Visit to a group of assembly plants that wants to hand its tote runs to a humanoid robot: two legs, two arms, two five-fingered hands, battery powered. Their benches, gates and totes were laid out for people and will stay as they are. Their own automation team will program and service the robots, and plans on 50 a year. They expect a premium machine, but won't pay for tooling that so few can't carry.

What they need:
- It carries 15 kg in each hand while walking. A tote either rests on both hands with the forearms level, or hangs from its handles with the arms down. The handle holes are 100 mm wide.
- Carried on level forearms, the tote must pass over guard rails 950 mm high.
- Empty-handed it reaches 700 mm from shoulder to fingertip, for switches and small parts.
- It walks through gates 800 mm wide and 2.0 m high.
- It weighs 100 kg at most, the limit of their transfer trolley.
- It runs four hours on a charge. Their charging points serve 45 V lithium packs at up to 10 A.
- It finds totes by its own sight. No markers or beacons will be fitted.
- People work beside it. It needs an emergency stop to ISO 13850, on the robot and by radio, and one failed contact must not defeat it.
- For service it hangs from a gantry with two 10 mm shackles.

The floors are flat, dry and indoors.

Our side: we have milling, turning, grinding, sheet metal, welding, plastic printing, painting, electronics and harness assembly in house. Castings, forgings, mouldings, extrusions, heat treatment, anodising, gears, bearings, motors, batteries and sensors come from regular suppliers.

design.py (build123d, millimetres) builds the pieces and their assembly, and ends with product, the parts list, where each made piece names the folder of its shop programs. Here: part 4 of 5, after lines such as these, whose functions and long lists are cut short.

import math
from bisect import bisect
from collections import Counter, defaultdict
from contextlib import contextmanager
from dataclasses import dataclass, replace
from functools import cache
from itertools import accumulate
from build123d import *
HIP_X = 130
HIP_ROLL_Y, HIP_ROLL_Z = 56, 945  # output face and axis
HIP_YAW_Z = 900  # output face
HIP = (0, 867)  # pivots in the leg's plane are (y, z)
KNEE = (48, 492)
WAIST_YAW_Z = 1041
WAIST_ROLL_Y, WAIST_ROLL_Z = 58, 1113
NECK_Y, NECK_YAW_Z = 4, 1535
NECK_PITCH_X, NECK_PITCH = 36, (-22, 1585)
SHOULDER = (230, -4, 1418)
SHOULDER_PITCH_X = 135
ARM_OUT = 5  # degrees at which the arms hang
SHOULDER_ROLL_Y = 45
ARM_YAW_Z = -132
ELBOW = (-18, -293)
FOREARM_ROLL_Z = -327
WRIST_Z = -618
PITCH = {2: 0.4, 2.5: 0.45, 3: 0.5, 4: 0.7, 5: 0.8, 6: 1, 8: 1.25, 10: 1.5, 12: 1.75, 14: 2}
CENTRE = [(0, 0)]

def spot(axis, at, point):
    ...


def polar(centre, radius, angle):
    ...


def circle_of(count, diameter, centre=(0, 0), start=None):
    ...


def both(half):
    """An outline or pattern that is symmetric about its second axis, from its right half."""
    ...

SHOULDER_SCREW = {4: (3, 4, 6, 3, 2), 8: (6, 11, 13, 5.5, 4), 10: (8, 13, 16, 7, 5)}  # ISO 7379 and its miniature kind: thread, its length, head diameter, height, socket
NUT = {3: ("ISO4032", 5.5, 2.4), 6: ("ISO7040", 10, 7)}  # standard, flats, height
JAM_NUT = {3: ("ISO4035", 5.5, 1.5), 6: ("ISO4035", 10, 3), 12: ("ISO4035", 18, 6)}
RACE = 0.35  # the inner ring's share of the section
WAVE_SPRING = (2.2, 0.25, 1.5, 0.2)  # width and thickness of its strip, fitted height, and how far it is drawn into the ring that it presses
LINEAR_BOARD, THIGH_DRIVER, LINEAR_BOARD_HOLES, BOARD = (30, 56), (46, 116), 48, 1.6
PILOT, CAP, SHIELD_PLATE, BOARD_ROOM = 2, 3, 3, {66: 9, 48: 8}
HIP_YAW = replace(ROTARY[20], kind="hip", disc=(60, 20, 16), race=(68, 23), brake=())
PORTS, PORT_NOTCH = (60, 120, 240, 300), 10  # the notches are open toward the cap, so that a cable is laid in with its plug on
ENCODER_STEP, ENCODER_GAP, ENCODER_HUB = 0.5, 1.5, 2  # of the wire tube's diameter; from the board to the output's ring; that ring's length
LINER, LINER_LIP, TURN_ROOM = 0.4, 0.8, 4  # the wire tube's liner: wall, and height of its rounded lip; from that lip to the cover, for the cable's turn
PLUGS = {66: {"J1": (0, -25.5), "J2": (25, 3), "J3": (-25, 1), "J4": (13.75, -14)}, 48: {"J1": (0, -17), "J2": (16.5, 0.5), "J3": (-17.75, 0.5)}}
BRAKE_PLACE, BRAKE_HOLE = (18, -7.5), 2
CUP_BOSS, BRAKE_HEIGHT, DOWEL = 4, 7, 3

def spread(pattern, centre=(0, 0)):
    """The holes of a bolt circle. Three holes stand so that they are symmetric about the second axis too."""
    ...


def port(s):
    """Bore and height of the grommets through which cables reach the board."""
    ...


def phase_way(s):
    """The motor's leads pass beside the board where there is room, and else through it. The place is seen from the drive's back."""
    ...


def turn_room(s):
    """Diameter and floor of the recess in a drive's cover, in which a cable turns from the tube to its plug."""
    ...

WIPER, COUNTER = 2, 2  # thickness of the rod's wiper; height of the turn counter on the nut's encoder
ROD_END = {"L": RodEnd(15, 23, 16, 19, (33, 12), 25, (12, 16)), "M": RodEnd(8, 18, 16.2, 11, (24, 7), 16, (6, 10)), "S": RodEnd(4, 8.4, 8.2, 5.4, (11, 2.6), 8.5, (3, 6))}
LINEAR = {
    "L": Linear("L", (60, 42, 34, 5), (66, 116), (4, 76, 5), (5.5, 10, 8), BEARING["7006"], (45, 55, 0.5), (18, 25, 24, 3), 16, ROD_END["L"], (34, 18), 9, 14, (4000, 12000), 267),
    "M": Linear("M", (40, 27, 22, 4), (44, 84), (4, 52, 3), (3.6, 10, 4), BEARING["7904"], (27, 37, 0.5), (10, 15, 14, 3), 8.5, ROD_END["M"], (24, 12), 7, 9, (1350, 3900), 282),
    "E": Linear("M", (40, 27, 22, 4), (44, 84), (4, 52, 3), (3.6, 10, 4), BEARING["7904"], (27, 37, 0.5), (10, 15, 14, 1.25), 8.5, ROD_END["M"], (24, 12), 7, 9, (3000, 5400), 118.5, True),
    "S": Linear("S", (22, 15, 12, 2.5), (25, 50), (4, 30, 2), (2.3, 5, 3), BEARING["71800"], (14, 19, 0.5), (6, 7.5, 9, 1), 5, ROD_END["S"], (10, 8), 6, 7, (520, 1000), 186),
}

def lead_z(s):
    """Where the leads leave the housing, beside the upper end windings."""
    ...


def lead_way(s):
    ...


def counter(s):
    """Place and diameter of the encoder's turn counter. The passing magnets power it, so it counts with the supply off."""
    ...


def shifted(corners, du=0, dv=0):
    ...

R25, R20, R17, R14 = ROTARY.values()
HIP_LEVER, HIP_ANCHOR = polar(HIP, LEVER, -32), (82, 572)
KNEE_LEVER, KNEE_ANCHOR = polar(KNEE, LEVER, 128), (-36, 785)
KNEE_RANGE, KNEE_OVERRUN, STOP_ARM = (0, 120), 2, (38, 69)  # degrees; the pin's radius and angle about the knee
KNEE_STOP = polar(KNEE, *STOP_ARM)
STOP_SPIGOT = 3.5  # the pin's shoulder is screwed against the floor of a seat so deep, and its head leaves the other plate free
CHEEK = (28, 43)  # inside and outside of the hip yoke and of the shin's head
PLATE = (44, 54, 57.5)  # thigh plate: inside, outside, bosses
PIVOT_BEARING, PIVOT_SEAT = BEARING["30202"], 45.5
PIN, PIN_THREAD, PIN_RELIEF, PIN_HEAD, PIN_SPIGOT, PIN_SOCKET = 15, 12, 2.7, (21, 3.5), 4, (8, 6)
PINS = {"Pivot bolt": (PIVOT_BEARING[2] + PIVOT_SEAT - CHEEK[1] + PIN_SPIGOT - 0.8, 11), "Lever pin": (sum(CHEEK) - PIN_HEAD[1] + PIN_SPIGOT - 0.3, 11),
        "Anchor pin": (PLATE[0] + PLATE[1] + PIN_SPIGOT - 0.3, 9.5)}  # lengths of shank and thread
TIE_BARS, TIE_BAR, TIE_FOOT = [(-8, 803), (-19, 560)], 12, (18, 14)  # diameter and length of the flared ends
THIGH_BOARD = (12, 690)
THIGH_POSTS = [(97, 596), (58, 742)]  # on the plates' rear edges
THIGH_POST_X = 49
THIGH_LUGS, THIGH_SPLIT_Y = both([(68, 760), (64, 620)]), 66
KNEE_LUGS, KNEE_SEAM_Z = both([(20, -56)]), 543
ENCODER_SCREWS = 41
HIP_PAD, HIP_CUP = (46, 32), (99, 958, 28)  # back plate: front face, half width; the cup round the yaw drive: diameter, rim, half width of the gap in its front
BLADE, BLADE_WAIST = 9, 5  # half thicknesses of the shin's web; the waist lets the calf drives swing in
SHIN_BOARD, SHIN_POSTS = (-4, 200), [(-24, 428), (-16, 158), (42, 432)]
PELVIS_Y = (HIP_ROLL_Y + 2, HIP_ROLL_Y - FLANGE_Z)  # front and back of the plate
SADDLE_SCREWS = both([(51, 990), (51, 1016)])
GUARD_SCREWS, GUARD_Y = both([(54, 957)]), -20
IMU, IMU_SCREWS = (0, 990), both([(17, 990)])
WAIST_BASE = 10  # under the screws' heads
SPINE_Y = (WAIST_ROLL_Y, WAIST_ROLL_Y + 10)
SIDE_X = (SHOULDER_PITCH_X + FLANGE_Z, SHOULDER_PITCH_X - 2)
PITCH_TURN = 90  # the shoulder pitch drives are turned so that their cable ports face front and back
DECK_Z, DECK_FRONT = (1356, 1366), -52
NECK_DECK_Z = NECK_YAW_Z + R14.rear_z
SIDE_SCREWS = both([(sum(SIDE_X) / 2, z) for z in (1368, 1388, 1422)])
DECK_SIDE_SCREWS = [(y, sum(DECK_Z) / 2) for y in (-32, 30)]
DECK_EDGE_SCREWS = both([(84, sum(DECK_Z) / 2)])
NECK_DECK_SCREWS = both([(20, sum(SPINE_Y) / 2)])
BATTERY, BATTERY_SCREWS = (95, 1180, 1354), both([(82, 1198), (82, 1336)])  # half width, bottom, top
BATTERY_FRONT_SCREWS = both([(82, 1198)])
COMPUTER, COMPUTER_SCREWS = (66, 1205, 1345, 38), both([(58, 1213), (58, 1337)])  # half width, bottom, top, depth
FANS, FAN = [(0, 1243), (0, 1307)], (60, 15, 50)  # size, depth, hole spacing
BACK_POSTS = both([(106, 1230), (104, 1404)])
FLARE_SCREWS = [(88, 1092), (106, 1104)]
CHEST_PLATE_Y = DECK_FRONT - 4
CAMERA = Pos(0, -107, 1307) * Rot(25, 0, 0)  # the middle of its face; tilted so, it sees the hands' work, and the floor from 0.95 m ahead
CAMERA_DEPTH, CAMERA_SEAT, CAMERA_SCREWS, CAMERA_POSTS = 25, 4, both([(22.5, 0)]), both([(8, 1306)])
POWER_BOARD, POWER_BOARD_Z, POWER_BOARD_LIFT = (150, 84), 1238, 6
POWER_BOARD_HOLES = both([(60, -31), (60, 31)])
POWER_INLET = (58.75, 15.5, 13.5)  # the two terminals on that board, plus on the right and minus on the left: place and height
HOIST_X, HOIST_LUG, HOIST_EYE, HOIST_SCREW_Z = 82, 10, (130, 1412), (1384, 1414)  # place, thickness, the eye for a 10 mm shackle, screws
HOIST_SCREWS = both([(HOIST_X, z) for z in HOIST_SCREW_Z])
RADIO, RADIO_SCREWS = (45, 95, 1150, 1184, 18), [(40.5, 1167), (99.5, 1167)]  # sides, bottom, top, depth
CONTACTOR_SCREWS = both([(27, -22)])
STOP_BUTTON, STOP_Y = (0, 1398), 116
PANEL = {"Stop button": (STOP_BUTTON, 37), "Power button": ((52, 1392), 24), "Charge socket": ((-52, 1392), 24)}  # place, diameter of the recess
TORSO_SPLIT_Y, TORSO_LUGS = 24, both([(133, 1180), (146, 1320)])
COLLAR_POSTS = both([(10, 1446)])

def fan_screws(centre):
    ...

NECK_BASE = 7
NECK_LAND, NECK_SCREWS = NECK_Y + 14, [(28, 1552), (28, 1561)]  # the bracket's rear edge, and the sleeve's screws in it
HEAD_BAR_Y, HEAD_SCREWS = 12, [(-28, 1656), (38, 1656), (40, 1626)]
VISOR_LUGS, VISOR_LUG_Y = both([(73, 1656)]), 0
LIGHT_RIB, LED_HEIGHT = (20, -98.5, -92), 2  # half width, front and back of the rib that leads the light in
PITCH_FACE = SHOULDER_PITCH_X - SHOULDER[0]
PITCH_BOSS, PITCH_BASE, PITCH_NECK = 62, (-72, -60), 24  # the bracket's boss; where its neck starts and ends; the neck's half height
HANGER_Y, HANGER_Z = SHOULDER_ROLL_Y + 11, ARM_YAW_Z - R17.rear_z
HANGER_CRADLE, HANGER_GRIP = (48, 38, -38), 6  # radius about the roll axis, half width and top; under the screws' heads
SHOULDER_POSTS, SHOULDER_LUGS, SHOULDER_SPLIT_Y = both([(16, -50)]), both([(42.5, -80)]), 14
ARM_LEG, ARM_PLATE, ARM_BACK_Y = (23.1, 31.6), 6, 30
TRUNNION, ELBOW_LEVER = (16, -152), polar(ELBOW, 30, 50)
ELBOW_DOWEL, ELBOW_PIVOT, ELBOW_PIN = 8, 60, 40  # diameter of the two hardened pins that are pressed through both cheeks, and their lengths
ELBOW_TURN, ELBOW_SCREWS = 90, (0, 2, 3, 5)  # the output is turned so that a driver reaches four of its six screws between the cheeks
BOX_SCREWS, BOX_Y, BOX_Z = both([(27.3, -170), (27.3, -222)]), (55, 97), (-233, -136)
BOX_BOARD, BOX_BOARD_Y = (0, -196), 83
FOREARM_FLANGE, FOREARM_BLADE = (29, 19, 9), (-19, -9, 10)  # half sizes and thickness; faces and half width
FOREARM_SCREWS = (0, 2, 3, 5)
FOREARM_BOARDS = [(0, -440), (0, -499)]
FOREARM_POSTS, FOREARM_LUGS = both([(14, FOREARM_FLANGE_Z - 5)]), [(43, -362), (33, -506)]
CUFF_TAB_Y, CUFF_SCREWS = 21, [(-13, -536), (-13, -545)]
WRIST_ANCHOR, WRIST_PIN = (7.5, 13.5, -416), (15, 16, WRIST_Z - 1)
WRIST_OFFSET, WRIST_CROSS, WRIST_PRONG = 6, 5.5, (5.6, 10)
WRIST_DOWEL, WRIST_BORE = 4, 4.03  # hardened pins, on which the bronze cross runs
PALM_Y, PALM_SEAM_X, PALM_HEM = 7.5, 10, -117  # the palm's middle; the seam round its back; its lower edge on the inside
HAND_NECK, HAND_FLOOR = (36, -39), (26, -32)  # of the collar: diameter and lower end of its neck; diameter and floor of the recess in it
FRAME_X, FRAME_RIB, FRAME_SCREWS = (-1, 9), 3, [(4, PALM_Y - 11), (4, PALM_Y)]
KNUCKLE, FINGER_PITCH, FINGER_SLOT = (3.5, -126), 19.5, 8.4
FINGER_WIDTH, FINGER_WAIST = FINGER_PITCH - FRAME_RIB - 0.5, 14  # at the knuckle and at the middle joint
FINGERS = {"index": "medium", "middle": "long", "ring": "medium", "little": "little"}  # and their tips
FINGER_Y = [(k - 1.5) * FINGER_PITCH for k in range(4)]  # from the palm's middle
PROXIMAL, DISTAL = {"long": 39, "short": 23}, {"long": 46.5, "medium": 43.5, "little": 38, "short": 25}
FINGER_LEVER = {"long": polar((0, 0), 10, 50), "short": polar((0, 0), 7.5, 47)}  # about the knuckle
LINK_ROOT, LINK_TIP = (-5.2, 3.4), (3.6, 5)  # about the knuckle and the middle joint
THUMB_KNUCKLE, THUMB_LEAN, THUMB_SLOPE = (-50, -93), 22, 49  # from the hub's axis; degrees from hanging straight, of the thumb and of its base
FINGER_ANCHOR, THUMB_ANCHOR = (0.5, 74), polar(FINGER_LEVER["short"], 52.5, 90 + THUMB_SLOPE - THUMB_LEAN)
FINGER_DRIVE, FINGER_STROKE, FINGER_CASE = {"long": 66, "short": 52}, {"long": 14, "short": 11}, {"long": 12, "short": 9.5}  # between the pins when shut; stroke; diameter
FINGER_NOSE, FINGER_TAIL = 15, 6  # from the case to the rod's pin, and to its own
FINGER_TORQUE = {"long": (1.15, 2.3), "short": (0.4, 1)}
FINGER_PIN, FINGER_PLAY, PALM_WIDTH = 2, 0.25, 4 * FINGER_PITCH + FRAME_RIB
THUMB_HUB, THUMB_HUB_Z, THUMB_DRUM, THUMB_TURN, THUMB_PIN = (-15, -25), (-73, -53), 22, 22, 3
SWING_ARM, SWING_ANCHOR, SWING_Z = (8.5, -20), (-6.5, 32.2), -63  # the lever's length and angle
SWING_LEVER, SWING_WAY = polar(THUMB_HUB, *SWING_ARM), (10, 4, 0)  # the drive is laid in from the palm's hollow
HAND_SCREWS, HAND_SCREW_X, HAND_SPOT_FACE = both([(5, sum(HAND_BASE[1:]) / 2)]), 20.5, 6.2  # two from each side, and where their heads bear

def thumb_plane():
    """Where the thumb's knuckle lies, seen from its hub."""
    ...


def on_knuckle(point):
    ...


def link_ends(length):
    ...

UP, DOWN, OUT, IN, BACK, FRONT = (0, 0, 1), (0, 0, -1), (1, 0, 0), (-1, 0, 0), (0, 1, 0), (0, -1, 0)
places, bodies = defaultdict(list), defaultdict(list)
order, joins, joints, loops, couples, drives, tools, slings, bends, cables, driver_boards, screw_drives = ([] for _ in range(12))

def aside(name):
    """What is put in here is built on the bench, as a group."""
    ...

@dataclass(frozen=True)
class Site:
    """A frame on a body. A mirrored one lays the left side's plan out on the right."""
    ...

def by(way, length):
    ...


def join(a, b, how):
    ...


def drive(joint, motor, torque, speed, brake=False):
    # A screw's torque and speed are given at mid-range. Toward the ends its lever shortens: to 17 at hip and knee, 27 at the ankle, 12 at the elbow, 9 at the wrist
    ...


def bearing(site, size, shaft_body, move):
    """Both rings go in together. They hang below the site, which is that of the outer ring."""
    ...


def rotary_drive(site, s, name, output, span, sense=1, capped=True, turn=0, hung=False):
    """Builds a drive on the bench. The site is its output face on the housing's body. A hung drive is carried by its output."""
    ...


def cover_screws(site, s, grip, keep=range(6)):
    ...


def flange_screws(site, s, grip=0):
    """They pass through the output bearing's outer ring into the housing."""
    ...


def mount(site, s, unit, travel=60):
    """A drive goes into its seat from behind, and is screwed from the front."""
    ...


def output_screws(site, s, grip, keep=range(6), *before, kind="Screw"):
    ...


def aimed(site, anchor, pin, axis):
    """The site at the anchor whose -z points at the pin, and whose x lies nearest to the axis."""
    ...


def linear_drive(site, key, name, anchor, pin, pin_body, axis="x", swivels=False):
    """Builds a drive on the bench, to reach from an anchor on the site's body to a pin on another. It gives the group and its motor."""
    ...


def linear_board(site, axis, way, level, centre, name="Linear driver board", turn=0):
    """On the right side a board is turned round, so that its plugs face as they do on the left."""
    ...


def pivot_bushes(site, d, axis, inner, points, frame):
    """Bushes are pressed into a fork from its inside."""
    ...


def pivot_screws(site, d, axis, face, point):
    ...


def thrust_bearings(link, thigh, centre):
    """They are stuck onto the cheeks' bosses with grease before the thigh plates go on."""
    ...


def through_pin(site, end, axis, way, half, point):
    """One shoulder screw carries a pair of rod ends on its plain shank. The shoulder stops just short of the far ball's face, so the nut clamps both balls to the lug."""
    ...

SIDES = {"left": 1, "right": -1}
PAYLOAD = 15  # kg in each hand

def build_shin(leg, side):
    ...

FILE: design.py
def build_leg(side):
    outward = SIDES[side]
    leg = Site("pelvis", Pos(outward * HIP_X, 0, 0))
    hip, yoke, thigh, shin = (leg.on(f"{side} {link}") for link in ("hip", "yoke", "thigh", "shin"))
    roll, yaw = leg.facing("y", -1, HIP_ROLL_Y, (0, HIP_ROLL_Z)), hip.facing("z", -1, HIP_YAW_Z)
    mount(roll, R25, rotary_drive(roll, R25, f"{side} hip roll", hip.body, [-20, 35], outward))
    hip.put("Hip bracket", by(FRONT, 40))
    output_screws(roll.on(hip.body), R25, HIP_ROLL_Y - HIP_PAD[0] - 6)
    mount(yaw, HIP_YAW, rotary_drive(yaw, HIP_YAW, f"{side} hip yaw", yoke.body, [-40, 40], -outward, capped=False), 100)
    hip.put("Hip drum", by(UP, 100))
    cover_screws(yaw, HIP_YAW, 2)
    yoke.put("Hip yoke", by(DOWN, 30))
    output_screws(yaw.on(yoke.body), HIP_YAW, 10)
    thrust_bearings(yoke, thigh.body, HIP)

    lower_leg = build_shin(leg, side)
    hip_drive, hip_motor = linear_drive(thigh, "L", f"{side} hip", (0, *HIP_ANCHOR), (0, *HIP_LEVER), yoke.body)
    knee_drive, knee_motor = linear_drive(thigh, "L", f"{side} knee", (0, *KNEE_ANCHOR), (0, *KNEE_LEVER), shin.body)
    pivots, anchors, bolts, plates = ((yoke, HIP), (shin, KNEE)), [HIP_ANCHOR, KNEE_ANCHOR], {}, {}

    def pivot(link, centre, way):
        site = thigh.facing("x", way, way * (PIVOT_SEAT + PIVOT_BEARING[2]), centre)
        site.on(link.body).at(-PIVOT_BEARING[2]).put("Pivot shim", by(UP, 20))
        join(bearing(site, PIVOT_BEARING, link.body, by(UP, 20))[1], plates[way], "press")
        bolts[centre, way] = site.on(link.body).put("Pivot bolt", by(UP, 35))

    plates[-1] = thigh.put("Thigh plate B", by(IN, 20))
    pivot(*pivots[0], -1)
    thigh.bring(lower_leg, by(OUT, 10), by(DOWN, 100))
    pivot(*pivots[1], -1)
    for link, lever, unit, way in ((yoke, HIP_LEVER, hip_drive, BACK), (shin, KNEE_LEVER, knee_drive, FRONT)):
        link.bring(unit, by(way, 130))
        link.bring([link.facing("x", k, 0, lever).place("Lever sleeve") for k in (1, -1)], by(way, 70))
        link.fit("Lever pin", "x", 1, CHEEK[1] - PIN_HEAD[1], [lever], 90)
    for anchor, way in zip(anchors, (BACK, FRONT)):
        thigh.bring([thigh.facing("x", k, 0, anchor).place("Anchor sleeve") for k in (1, -1)], by(way, 40))
    thigh.fit("Tie bar", "x", 1, 0, TIE_BARS, 95)
    plates[1] = thigh.put("Thigh plate A", by(OUT, 20))
    for link, centre in pivots:
        pivot(link, centre, 1)
    thigh.fit("Anchor pin", "x", 1, PLATE[1], anchors, 115)
    thigh.fit("Anchor pin", "x", 1, PINS["Anchor pin"][0] - PLATE[0] - STOP_SPIGOT, [KNEE_STOP], 115)
    for way in (1, -1):
        thigh.screws(6, "x", way, way * (PLATE[0] + 4), 16, TIE_BARS, by(OUT, way * 10), by(FRONT, 150))
        join(thigh.facing("x", way, way * PLATE[1], THIGH_BOARD).put("Thermal pad", by(UP, 10)), plates[way], "glue")
        linear_board(thigh, "x", way, way * PLATE[2], THIGH_BOARD, "Thigh driver board", 180 * (way != outward))
    yoke.joint(f"{side} hip pitch", thigh.body, IN, [-20, 100], (0, *HIP))
    thigh.joint(f"{side} knee", shin.body, OUT, list(KNEE_RANGE), (0, *KNEE))
    drive(f"{side} hip pitch", hip_motor, (160, 480), 300)
    drive(f"{side} knee", knee_motor, (160, 480), 350)

    skins = Site(shin.body, Pos(HIP_X, 0, 0), outward < 0)
    skins.put(f"Shin outer shell {side}", by(OUT, 70))
    skins.put(f"Shin inner shell {side}", by(IN, 70))
    skins.tapping_screws("x", -1, -BLADE - 3, 32, SHIN_POSTS, by(IN, 50), by(FRONT, 100))
    skins = skins.on(thigh.body)
    with aside(f"{side} thigh front") as front:
        skins.put(f"Thigh front shell {side}")
        skins.put("Knee cap", by(DOWN, 20))
        skins.tapping_screws("z", 1, KNEE_SEAM_Z + 4, 13, KNEE_LUGS)
    skins.bring(front, by(FRONT, 170))
    skins.put("Thigh rear shell", by(BACK, 20), (0, 20, -16), by(BACK, 60))
    skins.tapping_screws("y", 1, THIGH_SPLIT_Y + 3, 13, THIGH_LUGS)
    for y, z in THIGH_POSTS:
        skins.screws(3, "y", 1, y + 3, 10, both([(THIGH_POST_X, z)]))
    for link, centre in pivots:  # the encoders' caps are set in silicone, and pull off
        site = thigh.facing("x", -outward, -outward * PLATE[2], centre)
        join(site.on(link.body).at(PIVOT_SEAT + PIVOT_BEARING[2] + PIN_HEAD[1] - PLATE[2]).put("Pivot magnet", by(UP, 20)), bolts[centre, -outward], "glue")
        encoder = site.put("Pivot encoder", by(UP, 25))
        site.screws(2.5, "z", 1, 2.5, 8, circle_of(2, ENCODER_SCREWS, start=90), by(UP, 22), by(OUT, outward * 150))
        join(site.put("Encoder cap", by(UP, 20)), encoder, "glue")


def build_pelvis():
    pelvis = Site("pelvis")
    pelvis.put("Pelvis plate")
    pelvis.put("Inertial sensor", by(BACK, 20))
    pelvis.screws(3, "y", 1, PELVIS_Y[1] + 4, 12, IMU_SCREWS)
    for side in SIDES:
        build_leg(side)
    yaw = pelvis.facing("z", 1, WAIST_YAW_Z)
    unit = rotary_drive(yaw, R25, "waist yaw", "waist", [-60, 60])
    with aside("saddle") as saddle:
        pelvis.put("Waist saddle")
        mount(yaw, R25, unit, 110)
    pelvis.bring(saddle, by(UP, 130))
    pelvis.screws(6, "y", 1, PELVIS_Y[1], 20, SADDLE_SCREWS)
    pelvis.put("Waist guard", by(FRONT, 130))
    pelvis.tapping_screws("y", 1, PELVIS_Y[1], 22, GUARD_SCREWS)
    yaw.on("waist").bring(Site("waist").place("Waist bracket"), by(UP, 20))
    output_screws(yaw.on("waist"), R25, WAIST_BASE)


def build_torso():
    torso, roll, back = Site("torso"), Site("waist").facing("y", 1, WAIST_ROLL_Y, (0, WAIST_ROLL_Z)), SPINE_Y[1]
    mount(roll, R25, rotary_drive(roll, R25, "waist roll", "torso", [-20, 20]))
    torso.put("Spine plate", by(BACK, 20))
    output_screws(roll.on("torso"), R25, back - SPINE_Y[0])
    for side in (1, -1):
        (torso * Pos(side * HOIST_X, 0, 0)).put("Hoist lug", by(BACK, 20))
    torso.screws(6, "y", -1, SPINE_Y[0], 25, HOIST_SCREWS)
    torso.put("Radio stop", by(BACK, 20))
    torso.screws(3, "y", 1, back + 3, 12, RADIO_SCREWS)
    torso.put("Deck plate", by(FRONT, 20))
    torso.screws(5, "y", 1, back, 20, DECK_EDGE_SCREWS)
    torso.put("Contactor", by(UP, 20))
    torso.screws(4, "z", 1, DECK_Z[1] + 4, 12, CONTACTOR_SCREWS)
    for side, outward in SIDES.items():
        half = Site("torso", mirrored=outward < 0)
        pitch = half.facing("x", 1, SHOULDER_PITCH_X, SHOULDER[1:]) * Rot(0, 0, PITCH_TURN)
        unit = rotary_drive(pitch, R25, f"{side} shoulder pitch", f"{side} shoulder", [-60, 170], -1, turn=-PITCH_TURN)
        with aside(f"{side} shoulder plate") as group:
            half.put(f"Shoulder plate {side}")
            mount(pitch, R25, unit, 110)
        half.bring(group, by(OUT, 110))
        half.screws(5, "x", 1, SIDE_X[0] + 6, 16, DECK_SIDE_SCREWS)
    torso.screws(5, "y", 1, back, 20, SIDE_SCREWS)
    torso.put("Battery", by(FRONT, 120))
    torso.screws(6, "y", 1, back, 20, BATTERY_SCREWS)
    torso.put("Computer", by(BACK, 20))
    torso.screws(4, "y", 1, back + 6, 14, COMPUTER_SCREWS)
    torso.fit("Fan", "y", 1, back + COMPUTER[3], FANS, 20)
    torso.screws(4, "y", 1, back + COMPUTER[3] + FAN[1], FAN[1] + 6, [p for c in FANS for p in fan_screws(c)])
    board_holes_ = shifted(POWER_BOARD_HOLES, 0, POWER_BOARD_Z)
    with aside("camera") as camera:
        torso.put("Camera bracket")
        (torso * CAMERA).put("Depth camera", by(FRONT, 10))
        (torso * CAMERA).screws(3, "y", 1, CAMERA_DEPTH + CAMERA_SEAT, 10, CAMERA_SCREWS)
    with aside("chest plate") as group:
        torso.put("Chest plate")
        torso.bring(camera, by(FRONT, 20))
        torso.tapping_screws("y", 1, DECK_FRONT, 13, CAMERA_POSTS)
        torso.fit(f"Spacer {POWER_BOARD_LIFT}", "y", -1, CHEST_PLATE_Y, board_holes_, 10)
        torso.fit("Power board", "y", -1, CHEST_PLATE_Y - POWER_BOARD_LIFT, [(0, POWER_BOARD_Z)], 10)
        torso.screws(3, "y", -1, CHEST_PLATE_Y - POWER_BOARD_LIFT - BOARD, 12, board_holes_)
    torso.bring(group, by(FRONT, 30))
    torso.screws(5, "y", -1, CHEST_PLATE_Y, 14, DECK_EDGE_SCREWS)
    torso.screws(6, "y", -1, CHEST_PLATE_Y, 16, BATTERY_FRONT_SCREWS)
    yaw = torso.facing("z", 1, NECK_YAW_Z, (0, NECK_Y))
    unit = rotary_drive(yaw, R14, "neck yaw", "neck", [-70, 70], capped=False)
    with aside("neck deck") as group:
        torso.put("Neck deck")
        torso.bring(unit, by(UP, 20))
        cover_screws(yaw, R14, 4)
        flange_screws(yaw, R14)
    torso.bring(group, by(UP, 60))
    torso.screws(5, "z", 1, NECK_DECK_Z, 16, NECK_DECK_SCREWS)

    for side, outward in SIDES.items():
        half = Site("torso", mirrored=outward < 0)
        half.put(f"Waist flare {side}", by(BACK, 5), by(OUT, 120))
        half.screws(3, "y", 1, back + 5, 12, FLARE_SCREWS)
    with aside("back cover") as group:
        torso.put("Back cover")
        for name, (place, _) in PANEL.items():
            panel = torso.facing("y", 1, STOP_Y, place)
            panel.put(name, by(UP, 40))
            panel.put("Panel nut", by(DOWN, 35))
    torso.bring(group, by(BACK, 130))
    torso.screws(3, "y", 1, back + 3, 12, BACK_POSTS)
    torso.put("Chest shell", by(FRONT, 150))
    torso.tapping_screws("y", 1, TORSO_SPLIT_Y + 3, 13, TORSO_LUGS)
    torso.put("Collar", by(UP, 220))
    torso.screws(3, "y", 1, back + 3, 12, COLLAR_POSTS)


def build_head():
    neck, head = Site("neck"), Site("head")
    neck.put("Neck bracket", by(UP, 60))
    output_screws(neck.facing("z", 1, NECK_YAW_Z, (0, NECK_Y)), R14, NECK_BASE)
    pitch = neck.facing("x", 1, NECK_PITCH_X, NECK_PITCH)
    mount(pitch, R14, rotary_drive(pitch, R14, "neck pitch", "head", [-30, 30]))
    neck.put("Neck sleeve", by(BACK, 80))
    neck.screws(3, "y", 1, NECK_LAND + 3, 10, NECK_SCREWS)
    head.put("Head frame", by(OUT, 10), by(UP, 100))
    output_screws(pitch.on("head"), R14, 8)
    head.put("Head shell", by(BACK, 170))
    head.screws(3, "y", 1, HEAD_BAR_Y + 3, 10, HEAD_SCREWS)
    with aside("visor") as group:
        visor = head.put("Visor")
        strip = head.put("Light strip", by(FRONT, 20))
        join(strip, visor, "glue")
        join(head.put("LED bar", by(BACK, 20)), strip, "glue")
    head.bring(group, by(FRONT, 130))
    head.tapping_screws("y", 1, VISOR_LUG_Y + 3, 13, VISOR_LUGS)


def finger_drive(site, name, length, anchor, pin, pin_body, axis):
    """A bought micro drive between two pins. It gives its case and its rod."""
    line, reach = aimed(site, anchor, pin, axis) * Rot(0, 0, 90), (Vector(anchor) - Vector(pin)).length
    case, rod = line.on(f"{name} case"), line.on(f"{name} rod")
    line.joint(f"{name} anchor", case.body, BACK, [-20, 20])
    case.joint(f"{name} stroke", rod.body, DOWN, [round(FINGER_DRIVE[length] - reach, 2), round(FINGER_DRIVE[length] + FINGER_STROKE[length] - reach, 2)], (0, 0, FINGER_NOSE - FINGER_DRIVE[length]), "slide")
    loops.append({"between": [rod.body, pin_body], "at": site.point(pin), "axis": line.way(BACK)})
    return [case.place(f"Finger drive case {length}"), rod.at(-reach).place(f"Finger drive rod {length}")]


def dowel(site, d, length, axis, middle, point, host, way=1):
    """Plain dowels go into metal that is reamed tight, and the hand's knurled ones into drilled or printed holes."""
    kind = "Hardened dowel" if d > WRIST_DOWEL else "Dowel" if d == WRIST_DOWEL else "Knurled pin"
    pin, = site.fit(f"{kind} {d}x{length}", axis, way, middle - way * length / 2, [point], length + 4)
    join(pin, host, "press")

def build_digit(knuckle, name, length, kind, anchor, span):
    """A finger, about its knuckle on the body that carries it. It gives the group, which still needs its three pins."""
    root, tip, link = (knuckle.on(f"{name} {part}") for part in ("root", "tip", "link"))
    middle, (link_root, link_tip) = (0, -PROXIMAL[length]), link_ends(length)
    with aside(f"{name} tip") as end:
        distal = tip.at(middle[1]).put(f"Finger tip {kind}")
        link.put(f"Finger link {length}", by(UP, 20))
        dowel(tip, FINGER_PIN, 8, "y", 0, link_tip, distal)
    with aside(name) as group:
        proximal = root.put(f"Finger root {length}")
        root.bring(end, (spot("y", 0, link_tip) - spot("y", 0, link_root)) * 1.6)
        dowel(root, FINGER_PIN, FINGER_WAIST, "y", 0, middle, proximal)
        motor = finger_drive(knuckle, name, length, spot("y", 0, anchor), spot("y", 0, FINGER_LEVER[length]), root.body, "y")
        root.bring(motor, by(UP, 20))
        dowel(root, FINGER_PIN, 16, "y", 0, FINGER_LEVER[length], proximal)
    knuckle.joint(name, root.body, BACK, span)
    root.joint(f"{name} tip", tip.body, BACK, [-5, 110], spot("y", 0, middle))
    knuckle.joint(f"{name} link", link.body, BACK, [-5, 100], spot("y", 0, link_root))
    loops.append({"between": [link.body, tip.body], "at": knuckle.point(spot("y", 0, link_tip)), "axis": knuckle.way(BACK)})
    drive(name, motor, FINGER_TORQUE[length], 200)
    return group


def build_hand(hand, side):
    middle = hand * Pos(0, PALM_Y, 0)
    fingers = [build_digit(middle * Pos(spot("y", y, KNUCKLE)), f"{side} {finger} finger", "long", kind, FINGER_ANCHOR, [0, 80]) for y, (finger, kind) in zip(FINGER_Y, FINGERS.items())]
    hub = hand.on(f"{side} thumb base") * Pos(*THUMB_HUB, 0) * Rot(0, 0, THUMB_TURN)
    knuckle = hub * thumb_plane()
    digit = build_digit(knuckle, f"{side} thumb", "short", "short", THUMB_ANCHOR, [0, 60])
    with aside(f"{side} whole thumb") as thumb:
        base = hub.put(f"Thumb base {side}")
        knuckle.bring(digit, spot("y", 0, polar((0, 0), 70, THUMB_SLOPE - THUMB_LEAN - 90)))
        for point in ((0, 0), LINK_ROOT, THUMB_ANCHOR):
            dowel(knuckle, FINGER_PIN, 22, "y", 0, point, base)
    with aside(f"{side} hand") as group:
        palm_ = hand.put(f"Palm {side}")
        join(middle.put("Hand converter", by(UP, 20)), palm_, "glue")
        join(middle.put("Palm pad", by(IN, 10)), palm_, "glue")
        motor = finger_drive(hand, f"{side} thumb swing", "short", (*SWING_ANCHOR, SWING_Z), (*SWING_LEVER, SWING_Z), hub.body, "z")
        hand.bring(motor, SWING_WAY, by(DOWN, 80))
        dowel(hand, FINGER_PIN, 22, "z", SWING_Z, SWING_ANCHOR, palm_)
        hand.bring(thumb, by(IN, 40))
        dowel(hand, THUMB_PIN, 30, "z", SWING_Z, THUMB_HUB, palm_, -1)
        dowel(hand.on(hub.body), FINGER_PIN, 16, "z", SWING_Z, SWING_LEVER, base)
        frame = middle.put("Palm frame", by(DOWN, 95))
        hand.put("Wrist collar", by(UP, 20))
        hand.screws(4, "z", 1, HAND_FLOOR[1], 14, FRAME_SCREWS)
        for finger in fingers:
            hand.bring(finger, (6, 0, -100))
        for kind, points in (("Knuckle pin", [KNUCKLE, on_knuckle(FINGER_ANCHOR)]), ("Link pin", [on_knuckle(LINK_ROOT)])):
            for pin in middle.fit(kind, "y", 1, -PALM_WIDTH / 2, points, PALM_WIDTH + 10):
                join(pin, frame, "glue")
    hand.joint(f"{side} thumb swing", hub.body, UP, [-15, 55], (*THUMB_HUB, SWING_Z))
    drive(f"{side} thumb swing", motor, FINGER_TORQUE["short"], 200)
    tools.append({"on": frame, "at": hand.point((-20, PALM_Y, -100)), "payload_kg": PAYLOAD})
    return group


def build_forearm(arm, side, elbow_drive):
    """From the elbow's fork to the wrist's, without covers. It gives the group and the elbow's fork."""
    elbow, forearm_, wrist, hand = (arm.on(f"{side} {link}") for link in ("elbow", "forearm", "wrist", "hand"))
    roll = forearm_.at(FOREARM_ROLL_Z)
    unit = rotary_drive(roll, R14, f"{side} forearm roll", elbow.body, [-90, 90], capped=[k for k in range(6) if k not in FOREARM_SCREWS], turn=ELBOW_TURN, hung=True)
    rods = {way: linear_drive(forearm_, "S", f"{side} {'back' if way > 0 else 'front'} wrist", (WRIST_ANCHOR[0], way * WRIST_ANCHOR[1], WRIST_ANCHOR[2]),
                              (WRIST_PIN[0], way * WRIST_PIN[1], WRIST_PIN[2]), hand.body, "y", True) for way in (1, -1)}
    with aside(f"{side} wrist") as joint:
        fork = hand.at(WRIST_Z).put("Wrist fork")
        wrist.at(WRIST_Z).put("Wrist cross", by(UP, 20))
        dowel(hand, WRIST_DOWEL, 20, "x", 0, (0, WRIST_Z - WRIST_OFFSET), fork, -1)
    with aside(f"{side} forearm") as group:
        elbow_fork = elbow.put("Elbow fork")
        elbow.bring(unit, by(DOWN, 20))
        for pair, way in ((ELBOW_SCREWS[::3], OUT), (ELBOW_SCREWS[1:3], UP)):  # the rear ones come from behind, the front ones down between the cheeks
            output_screws(roll.on(elbow.body) * Rot(0, 0, ELBOW_TURN), R14, 8, pair, by(way, 60))
        elbow.bring(elbow_drive, by(UP, 40))
        dowel(elbow, ELBOW_DOWEL, ELBOW_PIN, "x", 0, ELBOW_LEVER, elbow_fork)
        frame = forearm_.put("Forearm frame", by(DOWN, 20))
        cover_screws(roll, R14, CAP + FOREARM_FLANGE[2], FOREARM_SCREWS)
        for centre in FOREARM_BOARDS:
            linear_board(forearm_, "x", -1, FOREARM_BLADE[0] - 3, centre)
        hand.bring(joint, by(DOWN, 30))
        dowel(forearm_, WRIST_DOWEL, 20, "y", 0, (0, WRIST_Z), frame)
        for way, (rod, _) in rods.items():
            forearm_.bring(rod, by(BACK, way * 40))
        for link, (x, y, z) in ((forearm_, WRIST_ANCHOR), (hand, WRIST_PIN)):
            through_pin(link, ROD_END["S"], "y", -1, y, (x, z))
    forearm_.joint(f"{side} wrist pitch", wrist.body, BACK, [-45, 45], (0, 0, WRIST_Z))
    wrist.joint(f"{side} wrist yaw", hand.body, IN, [-30, 30], (0, 0, WRIST_Z - WRIST_OFFSET))
    # Both drives work both axes, as at the ankle; each axis names one of them
    for axis, other, way, torque in (("pitch", "yaw", 1, (15.5, 30)), ("yaw", "pitch", -1, (16.5, 32))):
        drive(f"{side} wrist {axis}", rods[way][1], torque, 200)
        drives[-1]["with"] = f"{side} wrist {other}"
    return group, elbow_fork


def build_upper_arm(arm, side):
    """From the hanger down, with the bare forearm. It gives the group and the elbow's gaiter."""
    upper, elbow, yaw = arm.on(f"{side} upper arm"), arm.on(f"{side} elbow"), arm.facing("z", -1, ARM_YAW_Z)
    yaw_drive = rotary_drive(yaw, R17, f"{side} arm yaw", upper.body, [-90, 90], capped=False)
    with aside(f"{side} upper arm frame") as bushed:
        frame = upper.put("Upper arm frame")
        pivot_bushes(upper, 8, "x", ARM_LEG[0], [TRUNNION, ELBOW], frame)
    elbow_drive, motor = linear_drive(upper, "E", f"{side} elbow", (0, *TRUNNION), (0, *ELBOW_LEVER), elbow.body)
    lower_arm, fork = build_forearm(arm, side, elbow_drive)
    with aside(f"{side} driver box") as driver:
        upper.put("Driver box")
        linear_board(upper, "y", -1, BOX_BOARD_Y, BOX_BOARD)
    with aside(f"{side} arm") as group:
        arm.put("Arm hanger")
        arm.bring(yaw_drive, by(DOWN, 20))
        cover_screws(yaw, R17, 4)
        flange_screws(yaw, R17)
        upper.bring(bushed, by(DOWN, 20))
        output_screws(yaw.on(upper.body), R17, ARM_PLATE, kind="Button screw")
        upper.bring(lower_arm, by(DOWN, 180))
        pivot_screws(upper.on(f"{side} elbow case"), 8, "x", LINEAR["E"].housing[0] / 2, TRUNNION)
        dowel(elbow, ELBOW_DOWEL, ELBOW_PIVOT, "x", 0, ELBOW, fork)
        insert = upper.put("Elbow insert", by(FRONT, 70))
        join(insert, fork, "glue")
        plain = Site(upper.body, upper.location)
        join(insert, plain.put("Upper arm shell B", by(IN, 70)), "glue")
        plain.put("Upper arm shell A", by(OUT, 70))
        upper.bring(driver, by(BACK, 20))
        upper.screws(3, "y", 1, BOX_Y[0] + 3, BOX_Y[0] + 10 - ARM_BACK_Y, BOX_SCREWS)
    slings.append([insert, upper.body, elbow.body])
    upper.joint(f"{side} elbow", elbow.body, IN, [0, 125], (0, *ELBOW))
    drive(f"{side} elbow", motor, (72, 130), 180)  # bent square, on a lever of 24; at 55 degrees it is a quarter more, and straight a third less
    return group, insert


def build_arm(side):
    shoulder_ = Site(f"{side} shoulder", Pos(*SHOULDER), SIDES[side] < 0)
    arm = shoulder_.on(f"{side} hanger") * Rot(0, -ARM_OUT, 0)
    forearm_, hand = arm.on(f"{side} forearm"), arm.on(f"{side} hand")
    pitch, roll = shoulder_.facing("x", 1, PITCH_FACE), shoulder_.facing("y", 1, SHOULDER_ROLL_Y)
    with aside(f"{side} shoulder bracket") as group:
        bracket = shoulder_.put("Shoulder bracket")
        join(shoulder_.put(f"Shoulder cowl {side}", by(IN, 80)), bracket, "glue")
    pitch.bring(group, by(UP, 30))
    output_screws(pitch, R25, PITCH_BASE[1] - PITCH_FACE)
    mount(roll, R20, rotary_drive(roll, R20, f"{side} shoulder roll", arm.body, [-15, 125], -1, turn=-ARM_OUT), 100)
    group, insert = build_upper_arm(arm, side)
    arm.bring(group, by(BACK, 220))
    output_screws(roll.on(arm.body) * Rot(0, 0, -ARM_OUT), R20, HANGER_GRIP)
    arm.put(f"Shoulder back {side}", by(BACK, 70))
    arm.screws(3, "y", 1, HANGER_Y + 2, 10, SHOULDER_POSTS)
    arm.put(f"Shoulder cap {side}", by(FRONT, 110))
    arm.tapping_screws("y", 1, SHOULDER_SPLIT_Y + 3, 13, SHOULDER_LUGS)
    forearm_.put(f"Wrist cuff {side}", by(DOWN, 130))
    forearm_.screws(3, "y", 1, CUFF_TAB_Y + 3, 10, CUFF_SCREWS)
    plain = Site(forearm_.body, forearm_.location)
    plain.put("Forearm shell B", by(IN, 35), by(FRONT, 110))
    plain.put("Forearm shell A", by(OUT, 35), by(FRONT, 110))
    plain.screws(3, "y", 1, FOREARM_FLANGE[1] + 3, 10, FOREARM_POSTS)
    plain.tapping_screws("x", 1, 3, 13, FOREARM_LUGS, by(OUT, 34), by(BACK, 80))
    bends.extend([insert, copy] for copy in bodies[forearm_.body] if copy.startswith(("Forearm shell", "Output outer ring", "Screw M2.5x30")))
    hand = hand.at(WRIST_Z)
    hand.bring(build_hand(hand, side), by(DOWN, 30))
    for way in (1, -1):
        hand.screws(3, "x", way, way * HAND_SCREW_X, 10, HAND_SCREWS, kind="Button screw")


def build_robot():
    build_pelvis()
    build_torso()
    build_head()
    for side in SIDES:
        build_arm(side)


# ================================================================ cables
BEND = 3  # radius, in diameters
CORES, ARM_BAND = 1.3, 2  # thickness of a flat band of cores, and of the arm's jacketed one
LEG_BUS = 6.4  # two cores of 2.5 mm2, 2.6 across, and the CAN pair in a jacket of 0.6
FREE = None  # in place of a body: these corners hang free between two ties, and are a joint's slack
HANGING = Pos(*SHOULDER) * Rot(0, -ARM_OUT, 0)  # the left arm's frame


def cable(d, *stretches, sides=("left",), frame=Location()):
    """Each stretch is a body and the corners that it carries. The cable runs straight from bend to bend."""
    carriers = []  # of each bend's start and end
    for k, (body, *points) in enumerate(stretches):
        for carrier in (body, body) if body else (stretches[k - 1][0], stretches[k + 1][0]):
            carriers += [carrier] * len(points)
    corners = [(frame * Pos(*corner)).position for _, *corners in stretches for corner in corners]
    ways = [(b - a).normalized() for a, b in zip(corners, corners[1:])]
    reach = [0, *(BEND * d * math.tan(math.radians(a.get_angle(b)) / 2) for a, b in zip(ways, ways[1:])), 0]
    through = []
    for k, way in enumerate(ways):
        straight = (corners[k + 1] - corners[k]).length - reach[k] - reach[k + 1]
        start, end, (first, last) = corners[k] + way * reach[k], corners[k + 1] - way * reach[k + 1], carriers[2 * k + 1:2 * k + 3]
        through += [(first, start, way), (last, end, way)] if straight > 1 or k in (0, len(ways) - 1) and straight > 0.2 else [(first, (start + end) / 2, way)]
    for side in sides:
        turned_over = lambda v: [round(v.X * SIDES[side], 3), round(v.Y, 3), round(v.Z, 3)]
        cables.append({"d": d, "finish": "black rubber", "through": [[other_side(body) if side == "right" else body, turned_over(at), turned_over(way)] for body, at, way in through]})


def other_side(body):
    return body.replace("left", "right")


def wire_drive(board, s):
    """Inside a rotary drive. A cable's jacket ends in a port or in the wire tube, and its cores run on to their plug as a flat band."""
    plugs, level, course = PLUGS[s.board], BOARD + 3.7, {66: 30.5, 48: 18}[s.board]

    def band(*corners, d=CORES):
        cable(d, (board.body, *((board.location * Pos(*corner)).position for corner in corners)))

    def round_to(plug, start):
        first, last = (math.degrees(math.atan2(p[1], p[0])) for p in (start, plugs[plug]))
        sweep = (last - first + 180) % 360 - 180
        steps = round(abs(sweep) / 30)
        return [*((*polar((0, 0), course, first + sweep * k / steps), level) for k in range(1, steps)), (*plugs[plug], level - 1)]

    for plug, d, (body, at, _) in [(plug, laid["d"], laid["through"][k]) for laid in cables if laid["d"] > CORES for plug, k in (("J1", -1), ("J2", 0))]:
        end = tuple((board.location.inverse() * Pos(*at)).position)
        if body == board.body and math.hypot(*end[:2]) < s.gear / 2 and 0 < end[2] < BOARD_ROOM[s.board]:
            over = s.board_z - turn_room(s)[1] - TURN_ROOM / 2
            band(end, *([(*end[:2], over), (*plugs[plug], over)] if math.hypot(*end[:2]) < s.tube / 2 else round_to(plug, end)), d=d if d == ARM_BAND else CORES)
    band((*phase_way(s), s.board_z - s.shield_z - 1), (*phase_way(s), level), *round_to("J3", phase_way(s)))
    if s.brake:
        band((*BRAKE_PLACE, s.board_z - s.floor_z + BRAKE_HEIGHT), (*BRAKE_PLACE, BOARD + 5), (*plugs["J4"], BOARD + 5), d=1)


def wire_screw_drive(case, s):
    """The leads of the nut's encoder and of the load cell come down the housing, and join the motor's at its hole."""
    r, outside = s.housing[0] / 2, s.housing[0] / 2 + 2.5

    def lead(*corners):
        cable(1, (case.body, *((case.location * Pos(0, y, z)).position for y, z in ((r + 1, s.top_z + lead_z(s)), (outside, s.top_z), *corners))))

    if s.trunnions:
        lead((outside, s.cap_z + 1.2), (counter(s)[0][1], s.cap_z + 1.2), (counter(s)[0][1], s.top_z + 3.5 + COUNTER))
    else:
        lead((outside, s.cap_z + 2), (lead_way(s)[1], s.cap_z + 2), (lead_way(s)[1], s.top_z + 3.5 + COUNTER))
        lead((outside, s.cap_z + s.cell[1] / 2), (s.cell[0] / 2 + 0.3, s.cap_z + s.cell[1] / 2))


def wire_torso():
    lug_x, lug_y, lug_z = POWER_INLET[0], CHEST_PLATE_Y - POWER_BOARD_LIFT - BOARD - POWER_INLET[2] - 4, POWER_BOARD_Z + POWER_INLET[1]
    cable(8, ("torso", (16, 24, 1359), (22, 28, 1433), (9, -22, 1429)))  # battery to contactor
    cable(8, ("torso", (-9, -22, 1429), (-17, -34, 1429), (-32, -62, 1386), (-lug_x, -70, 1329), (-lug_x, lug_y, 1290), (-lug_x, lug_y, lug_z)))  # contactor to power board
    cable(8, ("torso", (lug_x, -48, 1329), (lug_x, lug_y, 1329), (lug_x, lug_y, lug_z)))  # battery minus
    cable(3, ("torso", (-44, -50, 1329), (-47, -62, 1324), (-68, -64, 1296), (-69, -76, 1257)))  # standby feed
    cable(2, ("torso", (5, -69, 1274), (5, -65, 1278), (31, -66, 1292), (31, -61, 1327), (30, -48, 1329)))  # battery's shut-off
    cable(3, ("torso", (0, -45, 1380), (-8, -60, 1371), (-28, -62, 1330), (-32, -71, 1275)))  # contactor coil
    cable(3, ("torso", (0, 83, 1398), (34, 72, 1404), (33, 52, 1400), (27, 40, 1395), (27, -63, 1379), (-18, -69, 1340), (-20, -70, 1275)))  # stop button
    cable(3, ("torso", (88, 77, 1185), (94, 77, 1290), (100, 54, 1295), (101, -59, 1283), (40, -69, 1286), (-5, -70, 1274)))  # radio stop
    cable(3, ("torso", (52, 86, 1392), (48, 60, 1386), (4, 38, 1380), (4, 38, 1354)))  # power button, to the battery's management board
    cable(5, ("torso", (-52, 86, 1392), (-48, 60, 1388), (-20, 36, 1384), (-20, 36, 1354)))  # charge socket, likewise
    cable(5, ("torso", (-71, -77, 1223), (-100, -68, 1235), (-100, 56, 1268), (-85, 80, 1276), (-52, 88, 1280)))  # computer's supply
    cable(5, ("torso", (71, -71, 1238), (100, -62, 1244), (100, 56, 1258), (80, 84, 1282), (52, 88, 1290)))  # computer's eight CAN pairs
    cable(4, ("torso", (-46, -96, 1312), (-76, -86, 1304), (-100, -55, 1301), (-99, 57, 1299), (-52, 88, 1298)))  # camera
    cable(2, ("torso", (-53, 96, 1253), (-53, 108, 1252), (-32, 114, 1253)))  # lower fan
    cable(2, ("torso", (-53, 96, 1317), (-53, 108, 1317), (-32, 114, 1317)))  # upper fan
    cable(4, ("torso", (23, -76, 1275), (22, -64, 1320), (20, -72, 1383), (25, -38, 1474), (15, -23, 1469), (11, -14, 1469)))  # neck yaw
    cable(4, ("torso", (0, NECK_Y, 1472)), ("neck", (0, NECK_Y, 1552), (-30, 3, 1544), (-30, -11, 1566)))  # neck pitch, along the yaw axis
    for pole in (0.8, -0.8):  # light strip, plus and minus: 92 free, for a span of 75 at most
        cable(1.4, ("neck", (pole - 30, -32, 1603), (pole - 30, -39, 1614)), (FREE, (pole - 25, -52, 1662)), ("head", (pole * 2 - 15, LIGHT_RIB[2] + LED_HEIGHT, 1638)))
    cable(4, ("torso", (-1, -77, 1201), (-6, -78, 1180)), (FREE, (-24, -80, 1139), (-49, -50, 1150)), ("waist", (-32, -35, 1168), (-19, -35, 1145)))  # waist roll: 89 free, for 70


def wire_hips():
    """The legs' and the hips' cables bow in front of the waist's roll axis, and pass down its yaw axis side by side."""
    cable(4, ("torso", (22, -77, 1201), (5, -56, 1149)), (FREE, (2, -47, WAIST_ROLL_Z)), ("waist", (0, -58, 1060), (0, -5, 1060)),
          ("pelvis", (0, -5, 921), (16, 17, 916), (17, 62, 920), (20, 91, 926), (59, 125, 923), (98, 147, 890), (111, 149, 912)))  # left hip roll
    cable(4, ("torso", (-22, -77, 1201), (-6, -57, 1149)), (FREE, (-2, -47, WAIST_ROLL_Z)), ("waist", (-29, -53, 1066), (-26, 5, 1066), (0, 5, 1058)),
          ("pelvis", (0, 5, 931), (-27, 26, 925), (-57, 47, 935), (-30, 54, 949), (-19, 33, 948)))  # waist yaw
    cable(4, ("pelvis", (19, 33, 948), (27, 46, 950), (37, 53, 919), (-12, 44, 934), (-16, 65, 924), (-20, 91, 925), (-61, 127, 924), (-98, 149, 890), (-111, 149, 912)))  # right hip roll
    cable(3, ("pelvis", (111, 149, 978), (103, 149, 992), (4, 88, 990)))  # inertial sensor
    cable(4, ("pelvis", (HIP_X, 145, 949)), ("left hip", (HIP_X, 44, 949), (149, 40, 959), (157, 46, 973), (152, 37, 984), (146, 27, 984)), sides=SIDES)  # hip yaw, along the roll axis
    plug = (43, -89, 1201)
    for side, x in (("left", 40), ("right", 46)):  # the legs' CAN pairs leave their jackets for a plug of their own
        cable(1.5, ("torso", plug, (x, -89, 1213), (x, -68, 1213)), sides=(side,))
    cable(LEG_BUS, ("torso", plug, (39, -89, 1183), (11, -61, 1148)), (FREE, (4, -73, WAIST_ROLL_Z)), ("waist", (22, -56, 1068), (22, -30, 1062), (4, 0, 1061)),
          ("pelvis", (4, 0, 920), (11, 64, 916), (16, 90, 918), (96, 111, 906), (124, 111, 896)),  # the leg's bus, tied round the hip roll's housing
          (FREE, (160, 108, 887), (144, 116, 848), (114, 86, 852), (124, 66, 872)), ("left yoke", (138, 46, 877)),  # a loop under that drive: 152 free, for 107 at full roll and yaw
          (FREE, (143, -10, 873)), ("left thigh", (151, -3, 833), (161, 11, 794), (194, 12, 783), (193, 12, 750)), sides=SIDES)  # through the pitch axis: 83 free, for 76


def wire_leg(side):
    def plug(way, u, v, height=4):
        """A place over the thigh's outer board (way 1), or over its inner one, which is upside down."""
        return HIP_X + way * (PLATE[2] + BOARD + height), THIGH_BOARD[0] + SIDES[side] * u, THIGH_BOARD[1] + way * v

    def lay(d, *stretches):
        cable(d, *stretches, sides=(side,))

    lay(LEG_BUS, ("left thigh", plug(1, 0, -60), (193, 16, 596), (178, 42, 587), (84, 42, 588), (66, 18, 598), plug(-1, 0, 60)))  # hip's board to knee's
    for way, ends in ((1, (1, -1)), (-1, (1,))):  # the CAN pairs leave their jackets for a plug of their own
        for end in ends:
            lay(1.5, ("left thigh", plug(way, 3, end * 72), plug(way, 14, end * 58, 10), plug(way, 19.5, 31 + end * 1.5, 10 if end < 0 else 5)))
    cores = [(2.6, -5, 12 * row, 0, 2.6 * row) for row in (-1, 0, 1)]  # diameter, terminal's place, and place in the bundle
    for d, u, v, beside, up in [*cores, (2, 19.5, 0, 2.5, 1.3)]:  # to each motor run three cores of 2.5 mm2, and the lead of its encoder and load cell
        lay(d, ("left thigh", plug(1, u, v), (196 - beside, 38 - beside, 684 + up)), (FREE, (168, 47 - beside, 664 + up)),
            ("left hip case", (139, 31 - beside, 646 + up), (HIP_X - beside, 35, 647.5 + up)))
        lay(d, ("left thigh", plug(-1, u, -v), (63 - beside, 38 + beside, 696 + up)), (FREE, (94, 38 + beside, 700 + up)),
            ("left knee case", (123, 19 + beside, 713 + up), (HIP_X + beside, 14.5, 712 + up)))
    lay(2, ("left thigh", plug(-1, 19.5, -14), plug(-1, 26, -30, 6), (70, 0, 843)))  # hip encoder
    lay(2, ("left thigh", plug(-1, 19.5, 14), plug(-1, 27, 30, 6), plug(-1, 26, 80, 2), (71, 40, 560), (72, 48, 516)))  # knee encoder
    lay(5, ("left thigh", plug(1, 18, -33, 7), plug(1, 24, -92, 3), (186, 44, 559), (117, 47, 539)), (FREE, (112, 55, 488)),  # ahead of the stop pin and through the knee's axis: 92 free, for 86
        ("left shin", (111, -10, 486), (111, -12, 410), (111, -19, 380), (112, -15, 218)))  # inner calf board
    lay(4, ("left shin", (112, -15, 182), (109, -7, 222), (118, -2, 255), (143, 2, 259), (148, 7, 218)))  # outer calf board
    lay(4, ("left shin", (112, 7, 200), (114, 20, 232)), (FREE, (106, 54, 300)), ("left inner calf case", (97, 46, 362), (96.5, 33, 363)))  # inner calf motor, on cores of 0.75 mm2
    lay(4, ("left shin", (148, -15, 200), (151, 5, 227)), (FREE, (140, 54, 298)), ("left outer calf case", (161, 46, 362), (163.5, 33, 363)))  # outer calf motor, likewise
    lay(3, ("left shin", (148, 7, 182), (155, -23, 176), (153, -26, 134), (139, -19, 115)), (FREE, (143, -37, 87), (147, -74, 70)),  # a loop in the foot's cover: 109 free, for 98
        ("left foot", (143, -44, 32), (138, -28, 26)))  # foot sensor


def wire_arms():
    """From the shoulder's roll to the forearm's, the branch is a flat band 2 x 6: two cores of 1 mm2 and the CAN pair."""
    def lay(d, *stretches):
        cable(d, *stretches, sides=SIDES, frame=HANGING)

    cable(4, ("torso", (45, -77, 1275), (43, -72, 1300), (42.4, -76, 1376), (42.4, -37, 1399)), sides=SIDES)  # shoulder pitch
    cable(4, ("torso", (45, *SHOULDER[1:])), ("left shoulder", (150, *SHOULDER[1:]), (174, -8, 1413), (197, -36, 1376), (208, -43, 1379), (214, -43, 1391)), sides=SIDES)  # shoulder roll, along the pitch axis
    lay(ARM_BAND, ("left shoulder", (0, -35, 0)), ("left hanger", (0, 57.8, 0), (34, 57.1, 0), (40.5, 44, -20), (40.5, 38, -61), (24, 41.5, -61), (14.5, 25, -60.8)))  # arm yaw, along the roll axis
    lay(ARM_BAND, ("left hanger", (0, 0, -63.5)), ("left upper arm", (0, 0, -139.5), (10, 17, -141), (10, 42, -139), (7, 41, -156), (10, 73, -160), (10, 74, -176)))  # elbow board, along the yaw axis
    lay(4, ("left upper arm", (-10, 73, -196), (-7, 71, -160)), (FREE, (-2, 52, -157), (0, 45, -174)), ("left elbow case", (0, 35, -175.5)))  # elbow motor, on cores of 0.75 mm2
    lay(ARM_BAND, ("left upper arm", (10, 74, -215), (10, 68, -235), (10, 43, -235), (36, 30, -252), (37, -6, -268)), (FREE, (36, -24, -296)),  # past the elbow's axis: 56 free, for 51
        ("left elbow", (34, 8, -304), (20, 17, -308), (0, 0, -310)), ("left forearm", (0, 0, -389)))  # forearm roll, along its axis
    lay(3, ("left forearm", (-10, -18, -392.5), (-18, -30, -393), (-27, -32, -402), (-27, -11, -422)))  # back wrist board
    lay(3, ("left forearm", (-27, -11, -458), (-27, -11, -481)))  # front wrist board
    lay(2, ("left forearm", (-26, 11, -440), (-26, 19, -444)), (FREE, (-13, 18, -453)), ("left back wrist case", (-3, 14, -450)))  # back wrist motor
    lay(2, ("left forearm", (-27, 11, -499), (-28, -19, -480)), (FREE, (-14, -18, -454)), ("left front wrist case", (-3, -14, -450)))  # front wrist motor
    lay(3, ("left forearm", (-27, -11, -517), (-26, -4, -534), (-21, 14, -570)), (FREE, (-22, 16, -606), (0, 17, -612)),  # hand: 77 free, for 73
        ("left hand", (-0.8, 11, -633), (-0.8, 11, -641), (-3.7, 7.9, -648), (-3.7, 7.9, -657)))
    for y in FINGER_Y:  # the digits' leads are flat, with four cores
        lay(1.2, ("left hand", (-3.5, PALM_Y + y / 12, -672.3), (-3.2, PALM_Y + y * 0.92, -673), (-0.3, PALM_Y + y, -675)))
    lay(1.2, ("left hand", (-4, 16, -672.3), (-4, 24, -675.3)))  # thumb swing
    lay(1.2, ("left hand", (-3.8, 2, -672.3), (-3.8, -9, -672.5), (-13, -9, -672.5)), (FREE, (-20, -9, -672.5), (-31, 1, -672.5)), ("left thumb base", (-35.5, -19.2, -673), (-32.7, -26.2, -673)))  # thumb: 40 free, for 37


def lay_cables():
    wire_torso()
    wire_hips()
    for side in SIDES:
        wire_leg(side)
    wire_arms()
    for board, s in driver_boards:
        wire_drive(board, s)
    for case, s in screw_drives:
        wire_screw_drive(case, s)


# ================================================================ list of pieces
METAL, BLACK, DARK = "#77797d paint", "#131315 paint", "#48494c paint"
ANODISED, GUNMETAL = "#1c1d1f aluminium", "#6a6c70 aluminium"
AL7075, AL6061, CRMO = "aluminium 7075-T6", "aluminium 6061-T6", "alloy steel 42CrMo4"


def made(material, finish, *names):
    return {name: {"folder": name.lower().replace(" ", "_"), "material": material, "finish": finish} for name in names}


def bought(name, grams, material="steel", finish="steel", threads=()):
    return {"bought": name, "grams": grams, "material": material, "finish": finish, **({"threads": list(threads)} if threads else {})}


def threads_at(axis, start, end, points, d, male=False):
    return [{"male": male, "d": d, "pitch": PITCH[d], "from": list(spot(axis, start, p)), "to": list(spot(axis, end, p))} for p in points]


def sided(*names):
    return [f"{name} {side}" for name in names for side in SIDES]


def shim(size):
    bore, diameter, thickness = size
    return bought(f"shim ring {bore} x {diameter} x {thickness}, picked from steps of 0.01", round((diameter ** 2 - bore ** 2) * thickness / 162, 1))


def rotary_pieces(s, gear, race, motor):
    """With the grams of the gear set (of the full-length series), the output bearing and the motor. Bearing and brake are made to order."""
    n, own, seat_d = s.size, s.name, s.bearing[1]
    gear_name, race_name = f"strain wave gear set, size {n}, {s.ratio}:1", f"{'double-row ' * (s is HIP_YAW)}crossed roller bearing with bolt holes and output disc, {s.flange} x {s.race[1]}, pitch circle {s.race[0]}, sealed"
    motor_name = f"frameless motor {s.gear} x {s.motor[0]}, 48 V, {s.speed * s.ratio / 6:g} rpm"
    brake_name = s.brake and f"spring-applied brake {s.brake[0]}, bore {s.bearing[0]}, {s.brake[1]} N m, 24 V 6 W"
    return {**made(AL7075, ANODISED, f"Drive housing {n}", f"End shield {own}"), **made(AL6061, "aluminium", f"Wire tube {n}"), **made(CRMO, "steel", f"Rotor shaft {own}"),
            **(made(AL6061, ANODISED, f"Drive cap {n}") if s is not R17 else {}),
            f"Circular spline {n}": bought(gear_name, round(gear * 0.44)), f"Flexspline {n}": bought(gear_name, round(gear * 0.17)), f"Wave generator {n}": bought(gear_name, round(gear * 0.39)),
            f"Output outer ring {own}": bought(race_name, round(race * 0.48)),
            f"Output inner ring {own}": bought(race_name, round(race * 0.52), threads=threads_at("z", 0, s.hub_z + 1, spread(s.output), s.output[2]) + threads_at("z", s.hub_z, -2, s.hub_screws, s.hub[2])),
            f"Stator {n}": bought(motor_name, round(motor * 0.8), finish="copper"), f"Rotor {n}": bought(motor_name, round(motor * 0.2)),
            f"Motor encoder ring {n}": bought(f"magnetic encoder ring, 17 bit, bore {s.bearing[0]}", 3, finish="black plastic"),
            f"Output encoder ring {n}": bought(f"magnetic encoder ring, 17 bit, on a hub, bore {s.tube - ENCODER_STEP}", 2, finish="black plastic"),
            f"Tube liner {n}": bought(f"nylon sleeving {s.tube - 2} x {LINER}, cut to length, one end flanged", round(s.tube / 10, 1), "PA12", "white plastic"),
            f"Wave spring {seat_d}": {**bought(f"wave spring for bearing preload, seat {seat_d}, free height 2.7, {2 * seat_d} N at {WAVE_SPRING[2]}", round(seat_d / 80, 1), "spring steel"), "flexible": True},
            f"Shaft seal {s.tube}": bought(f"V-ring seal V-{s.tube}A", 0.5, "rubber NBR", "black rubber"),
            f"Grommet {port(s)[0]}": bought(f"slit silicone membrane grommet {PORT_NOTCH}, bore {port(s)[0]}", 0.3, "silicone", "black rubber"),
            **({f"Brake magnet {n}": bought(brake_name, round(s.brake[0] ** 2 / 38)), f"Brake disc {n}": bought(brake_name, 10)} if s.brake else {})}

def linear_pieces(s, motor, cell, rod_end):
    """The rod ends are shorter than stock sizes and are made to order, as are the roller screws."""
    n, (thread, length) = s.size, s.end.stud
    motor_name, end_name = f"frameless motor {s.motor[0]} x {s.stack:g}, 48 V", f"rod end, bore {s.end.bore}, male M{thread}"
    return {**made(AL7075, "#2b2c2f aluminium", f"Screw housing {n}"), **made(AL7075, "aluminium", f"Rear cap {n}", f"Front cap {n}"), **made("phosphor bronze", "bronze", f"Rod guide {n}"),
            **made("rubber NBR", "black rubber", f"Rod wiper {n}"), f"Shim {n}": shim(s.shim),
            f"Screw stator {n}": bought(motor_name, round(motor * 0.8), finish="copper"), f"Screw rotor {n}": bought(motor_name, round(motor * 0.2)),
            f"Nut encoder {n}": bought(f"multi-turn absolute ring encoder {s.cavity}, 17 bit, with batteryless turn counter, 3.3 V", round(s.cavity ** 2 / 700, 1), "FR4", "green plastic"),
            f"Nut encoder ring {n}": bought(f"magnetic encoder ring, 17 bit, bore {s.bearing[0]}, narrow", round(s.bearing[0] / 20, 1), finish="black plastic"),
            f"Load cell {n}": bought(f"in-line load cell {s.force[1]} N, M{thread}", cell,
                                     threads=threads_at("z", 0, -length - 1, CENTRE, thread) + threads_at("z", -s.cell[1], 2 - s.cell[1] - length, CENTRE, thread, True)),
            f"Rod end eye {n}": bought(end_name, round(rod_end * 0.6, 1), threads=threads_at("z", -s.end.eye[0] / 2, -s.end.neck - length, CENTRE, thread, True)),
            f"Rod end ball {n}": bought(end_name, round(rod_end * 0.25, 1))}


def screw_pieces(key, nut, rod):
    s = LINEAR[key]
    name = f"inverted planetary roller screw {s.screw[0]} x {s.screw[3]}, {s.flats} across the rod's flats, {s.shut} between pins"
    return {f"Roller nut {key}": bought(name, nut), f"Roller screw {key}": bought(name, rod, threads=threads_at("z", 0, s.end.stud[1] + 1, CENTRE, s.end.stud[0]))}


def bearing_pieces(number, kind=None, grams=0):
    return {f"{part} ring {number}": bought(f"{kind} {number}", round(grams * share, 1)) if kind else {"bought": f"BEARING {number}"} for part, share in (("Inner", RACE), ("Outer", 1 - RACE))}


def fastener_pieces():
    """Socket and shoulder screws are of class 12.9 and button screws of 10.9. All threads in metal are set with thread lock, those of pins and rod ends too."""
    standards = {"Screw M": "ISO4762 M", "Button screw M": "ISO7380 M", "Tapping screw ": "TAPPING 2.9x"}
    pieces = {name: {"bought": name.replace(kind, standard), "finish": "blackened steel"} for name in places for kind, standard in standards.items() if name.startswith(kind)}
    for name in [name for name in places if name.startswith(("Shoulder screw", "Hardened dowel", "Dowel"))]:
        d, length = (int(size) for size in name.split()[-1].split("x"))
        if "dowel" in name.lower():
            pieces[name] = bought(f"hardened dowel pin {d} m6 x {length}, steel, ISO 8734", round(d * d * length / 162))
        else:
            thread, reach, head, height, _ = SHOULDER_SCREW[d]
            grams = round((d * d * length + thread ** 2 * reach + head ** 2 * height) / 170)
            pieces[name] = bought(f"shoulder screw {'ISO 7379 ' * (d > 4)}{d} x {length}, M{thread}", grams, threads=threads_at("z", -length, -length - reach, CENTRE, thread, True))
    return {**pieces, **{f"{kind} M{d}": {"bought": f"{standard} M{d}", "finish": "steel"} for kind, nuts in (("Nut", NUT), ("Jam nut", JAM_NUT)) for d, (standard, *_) in nuts.items()}}
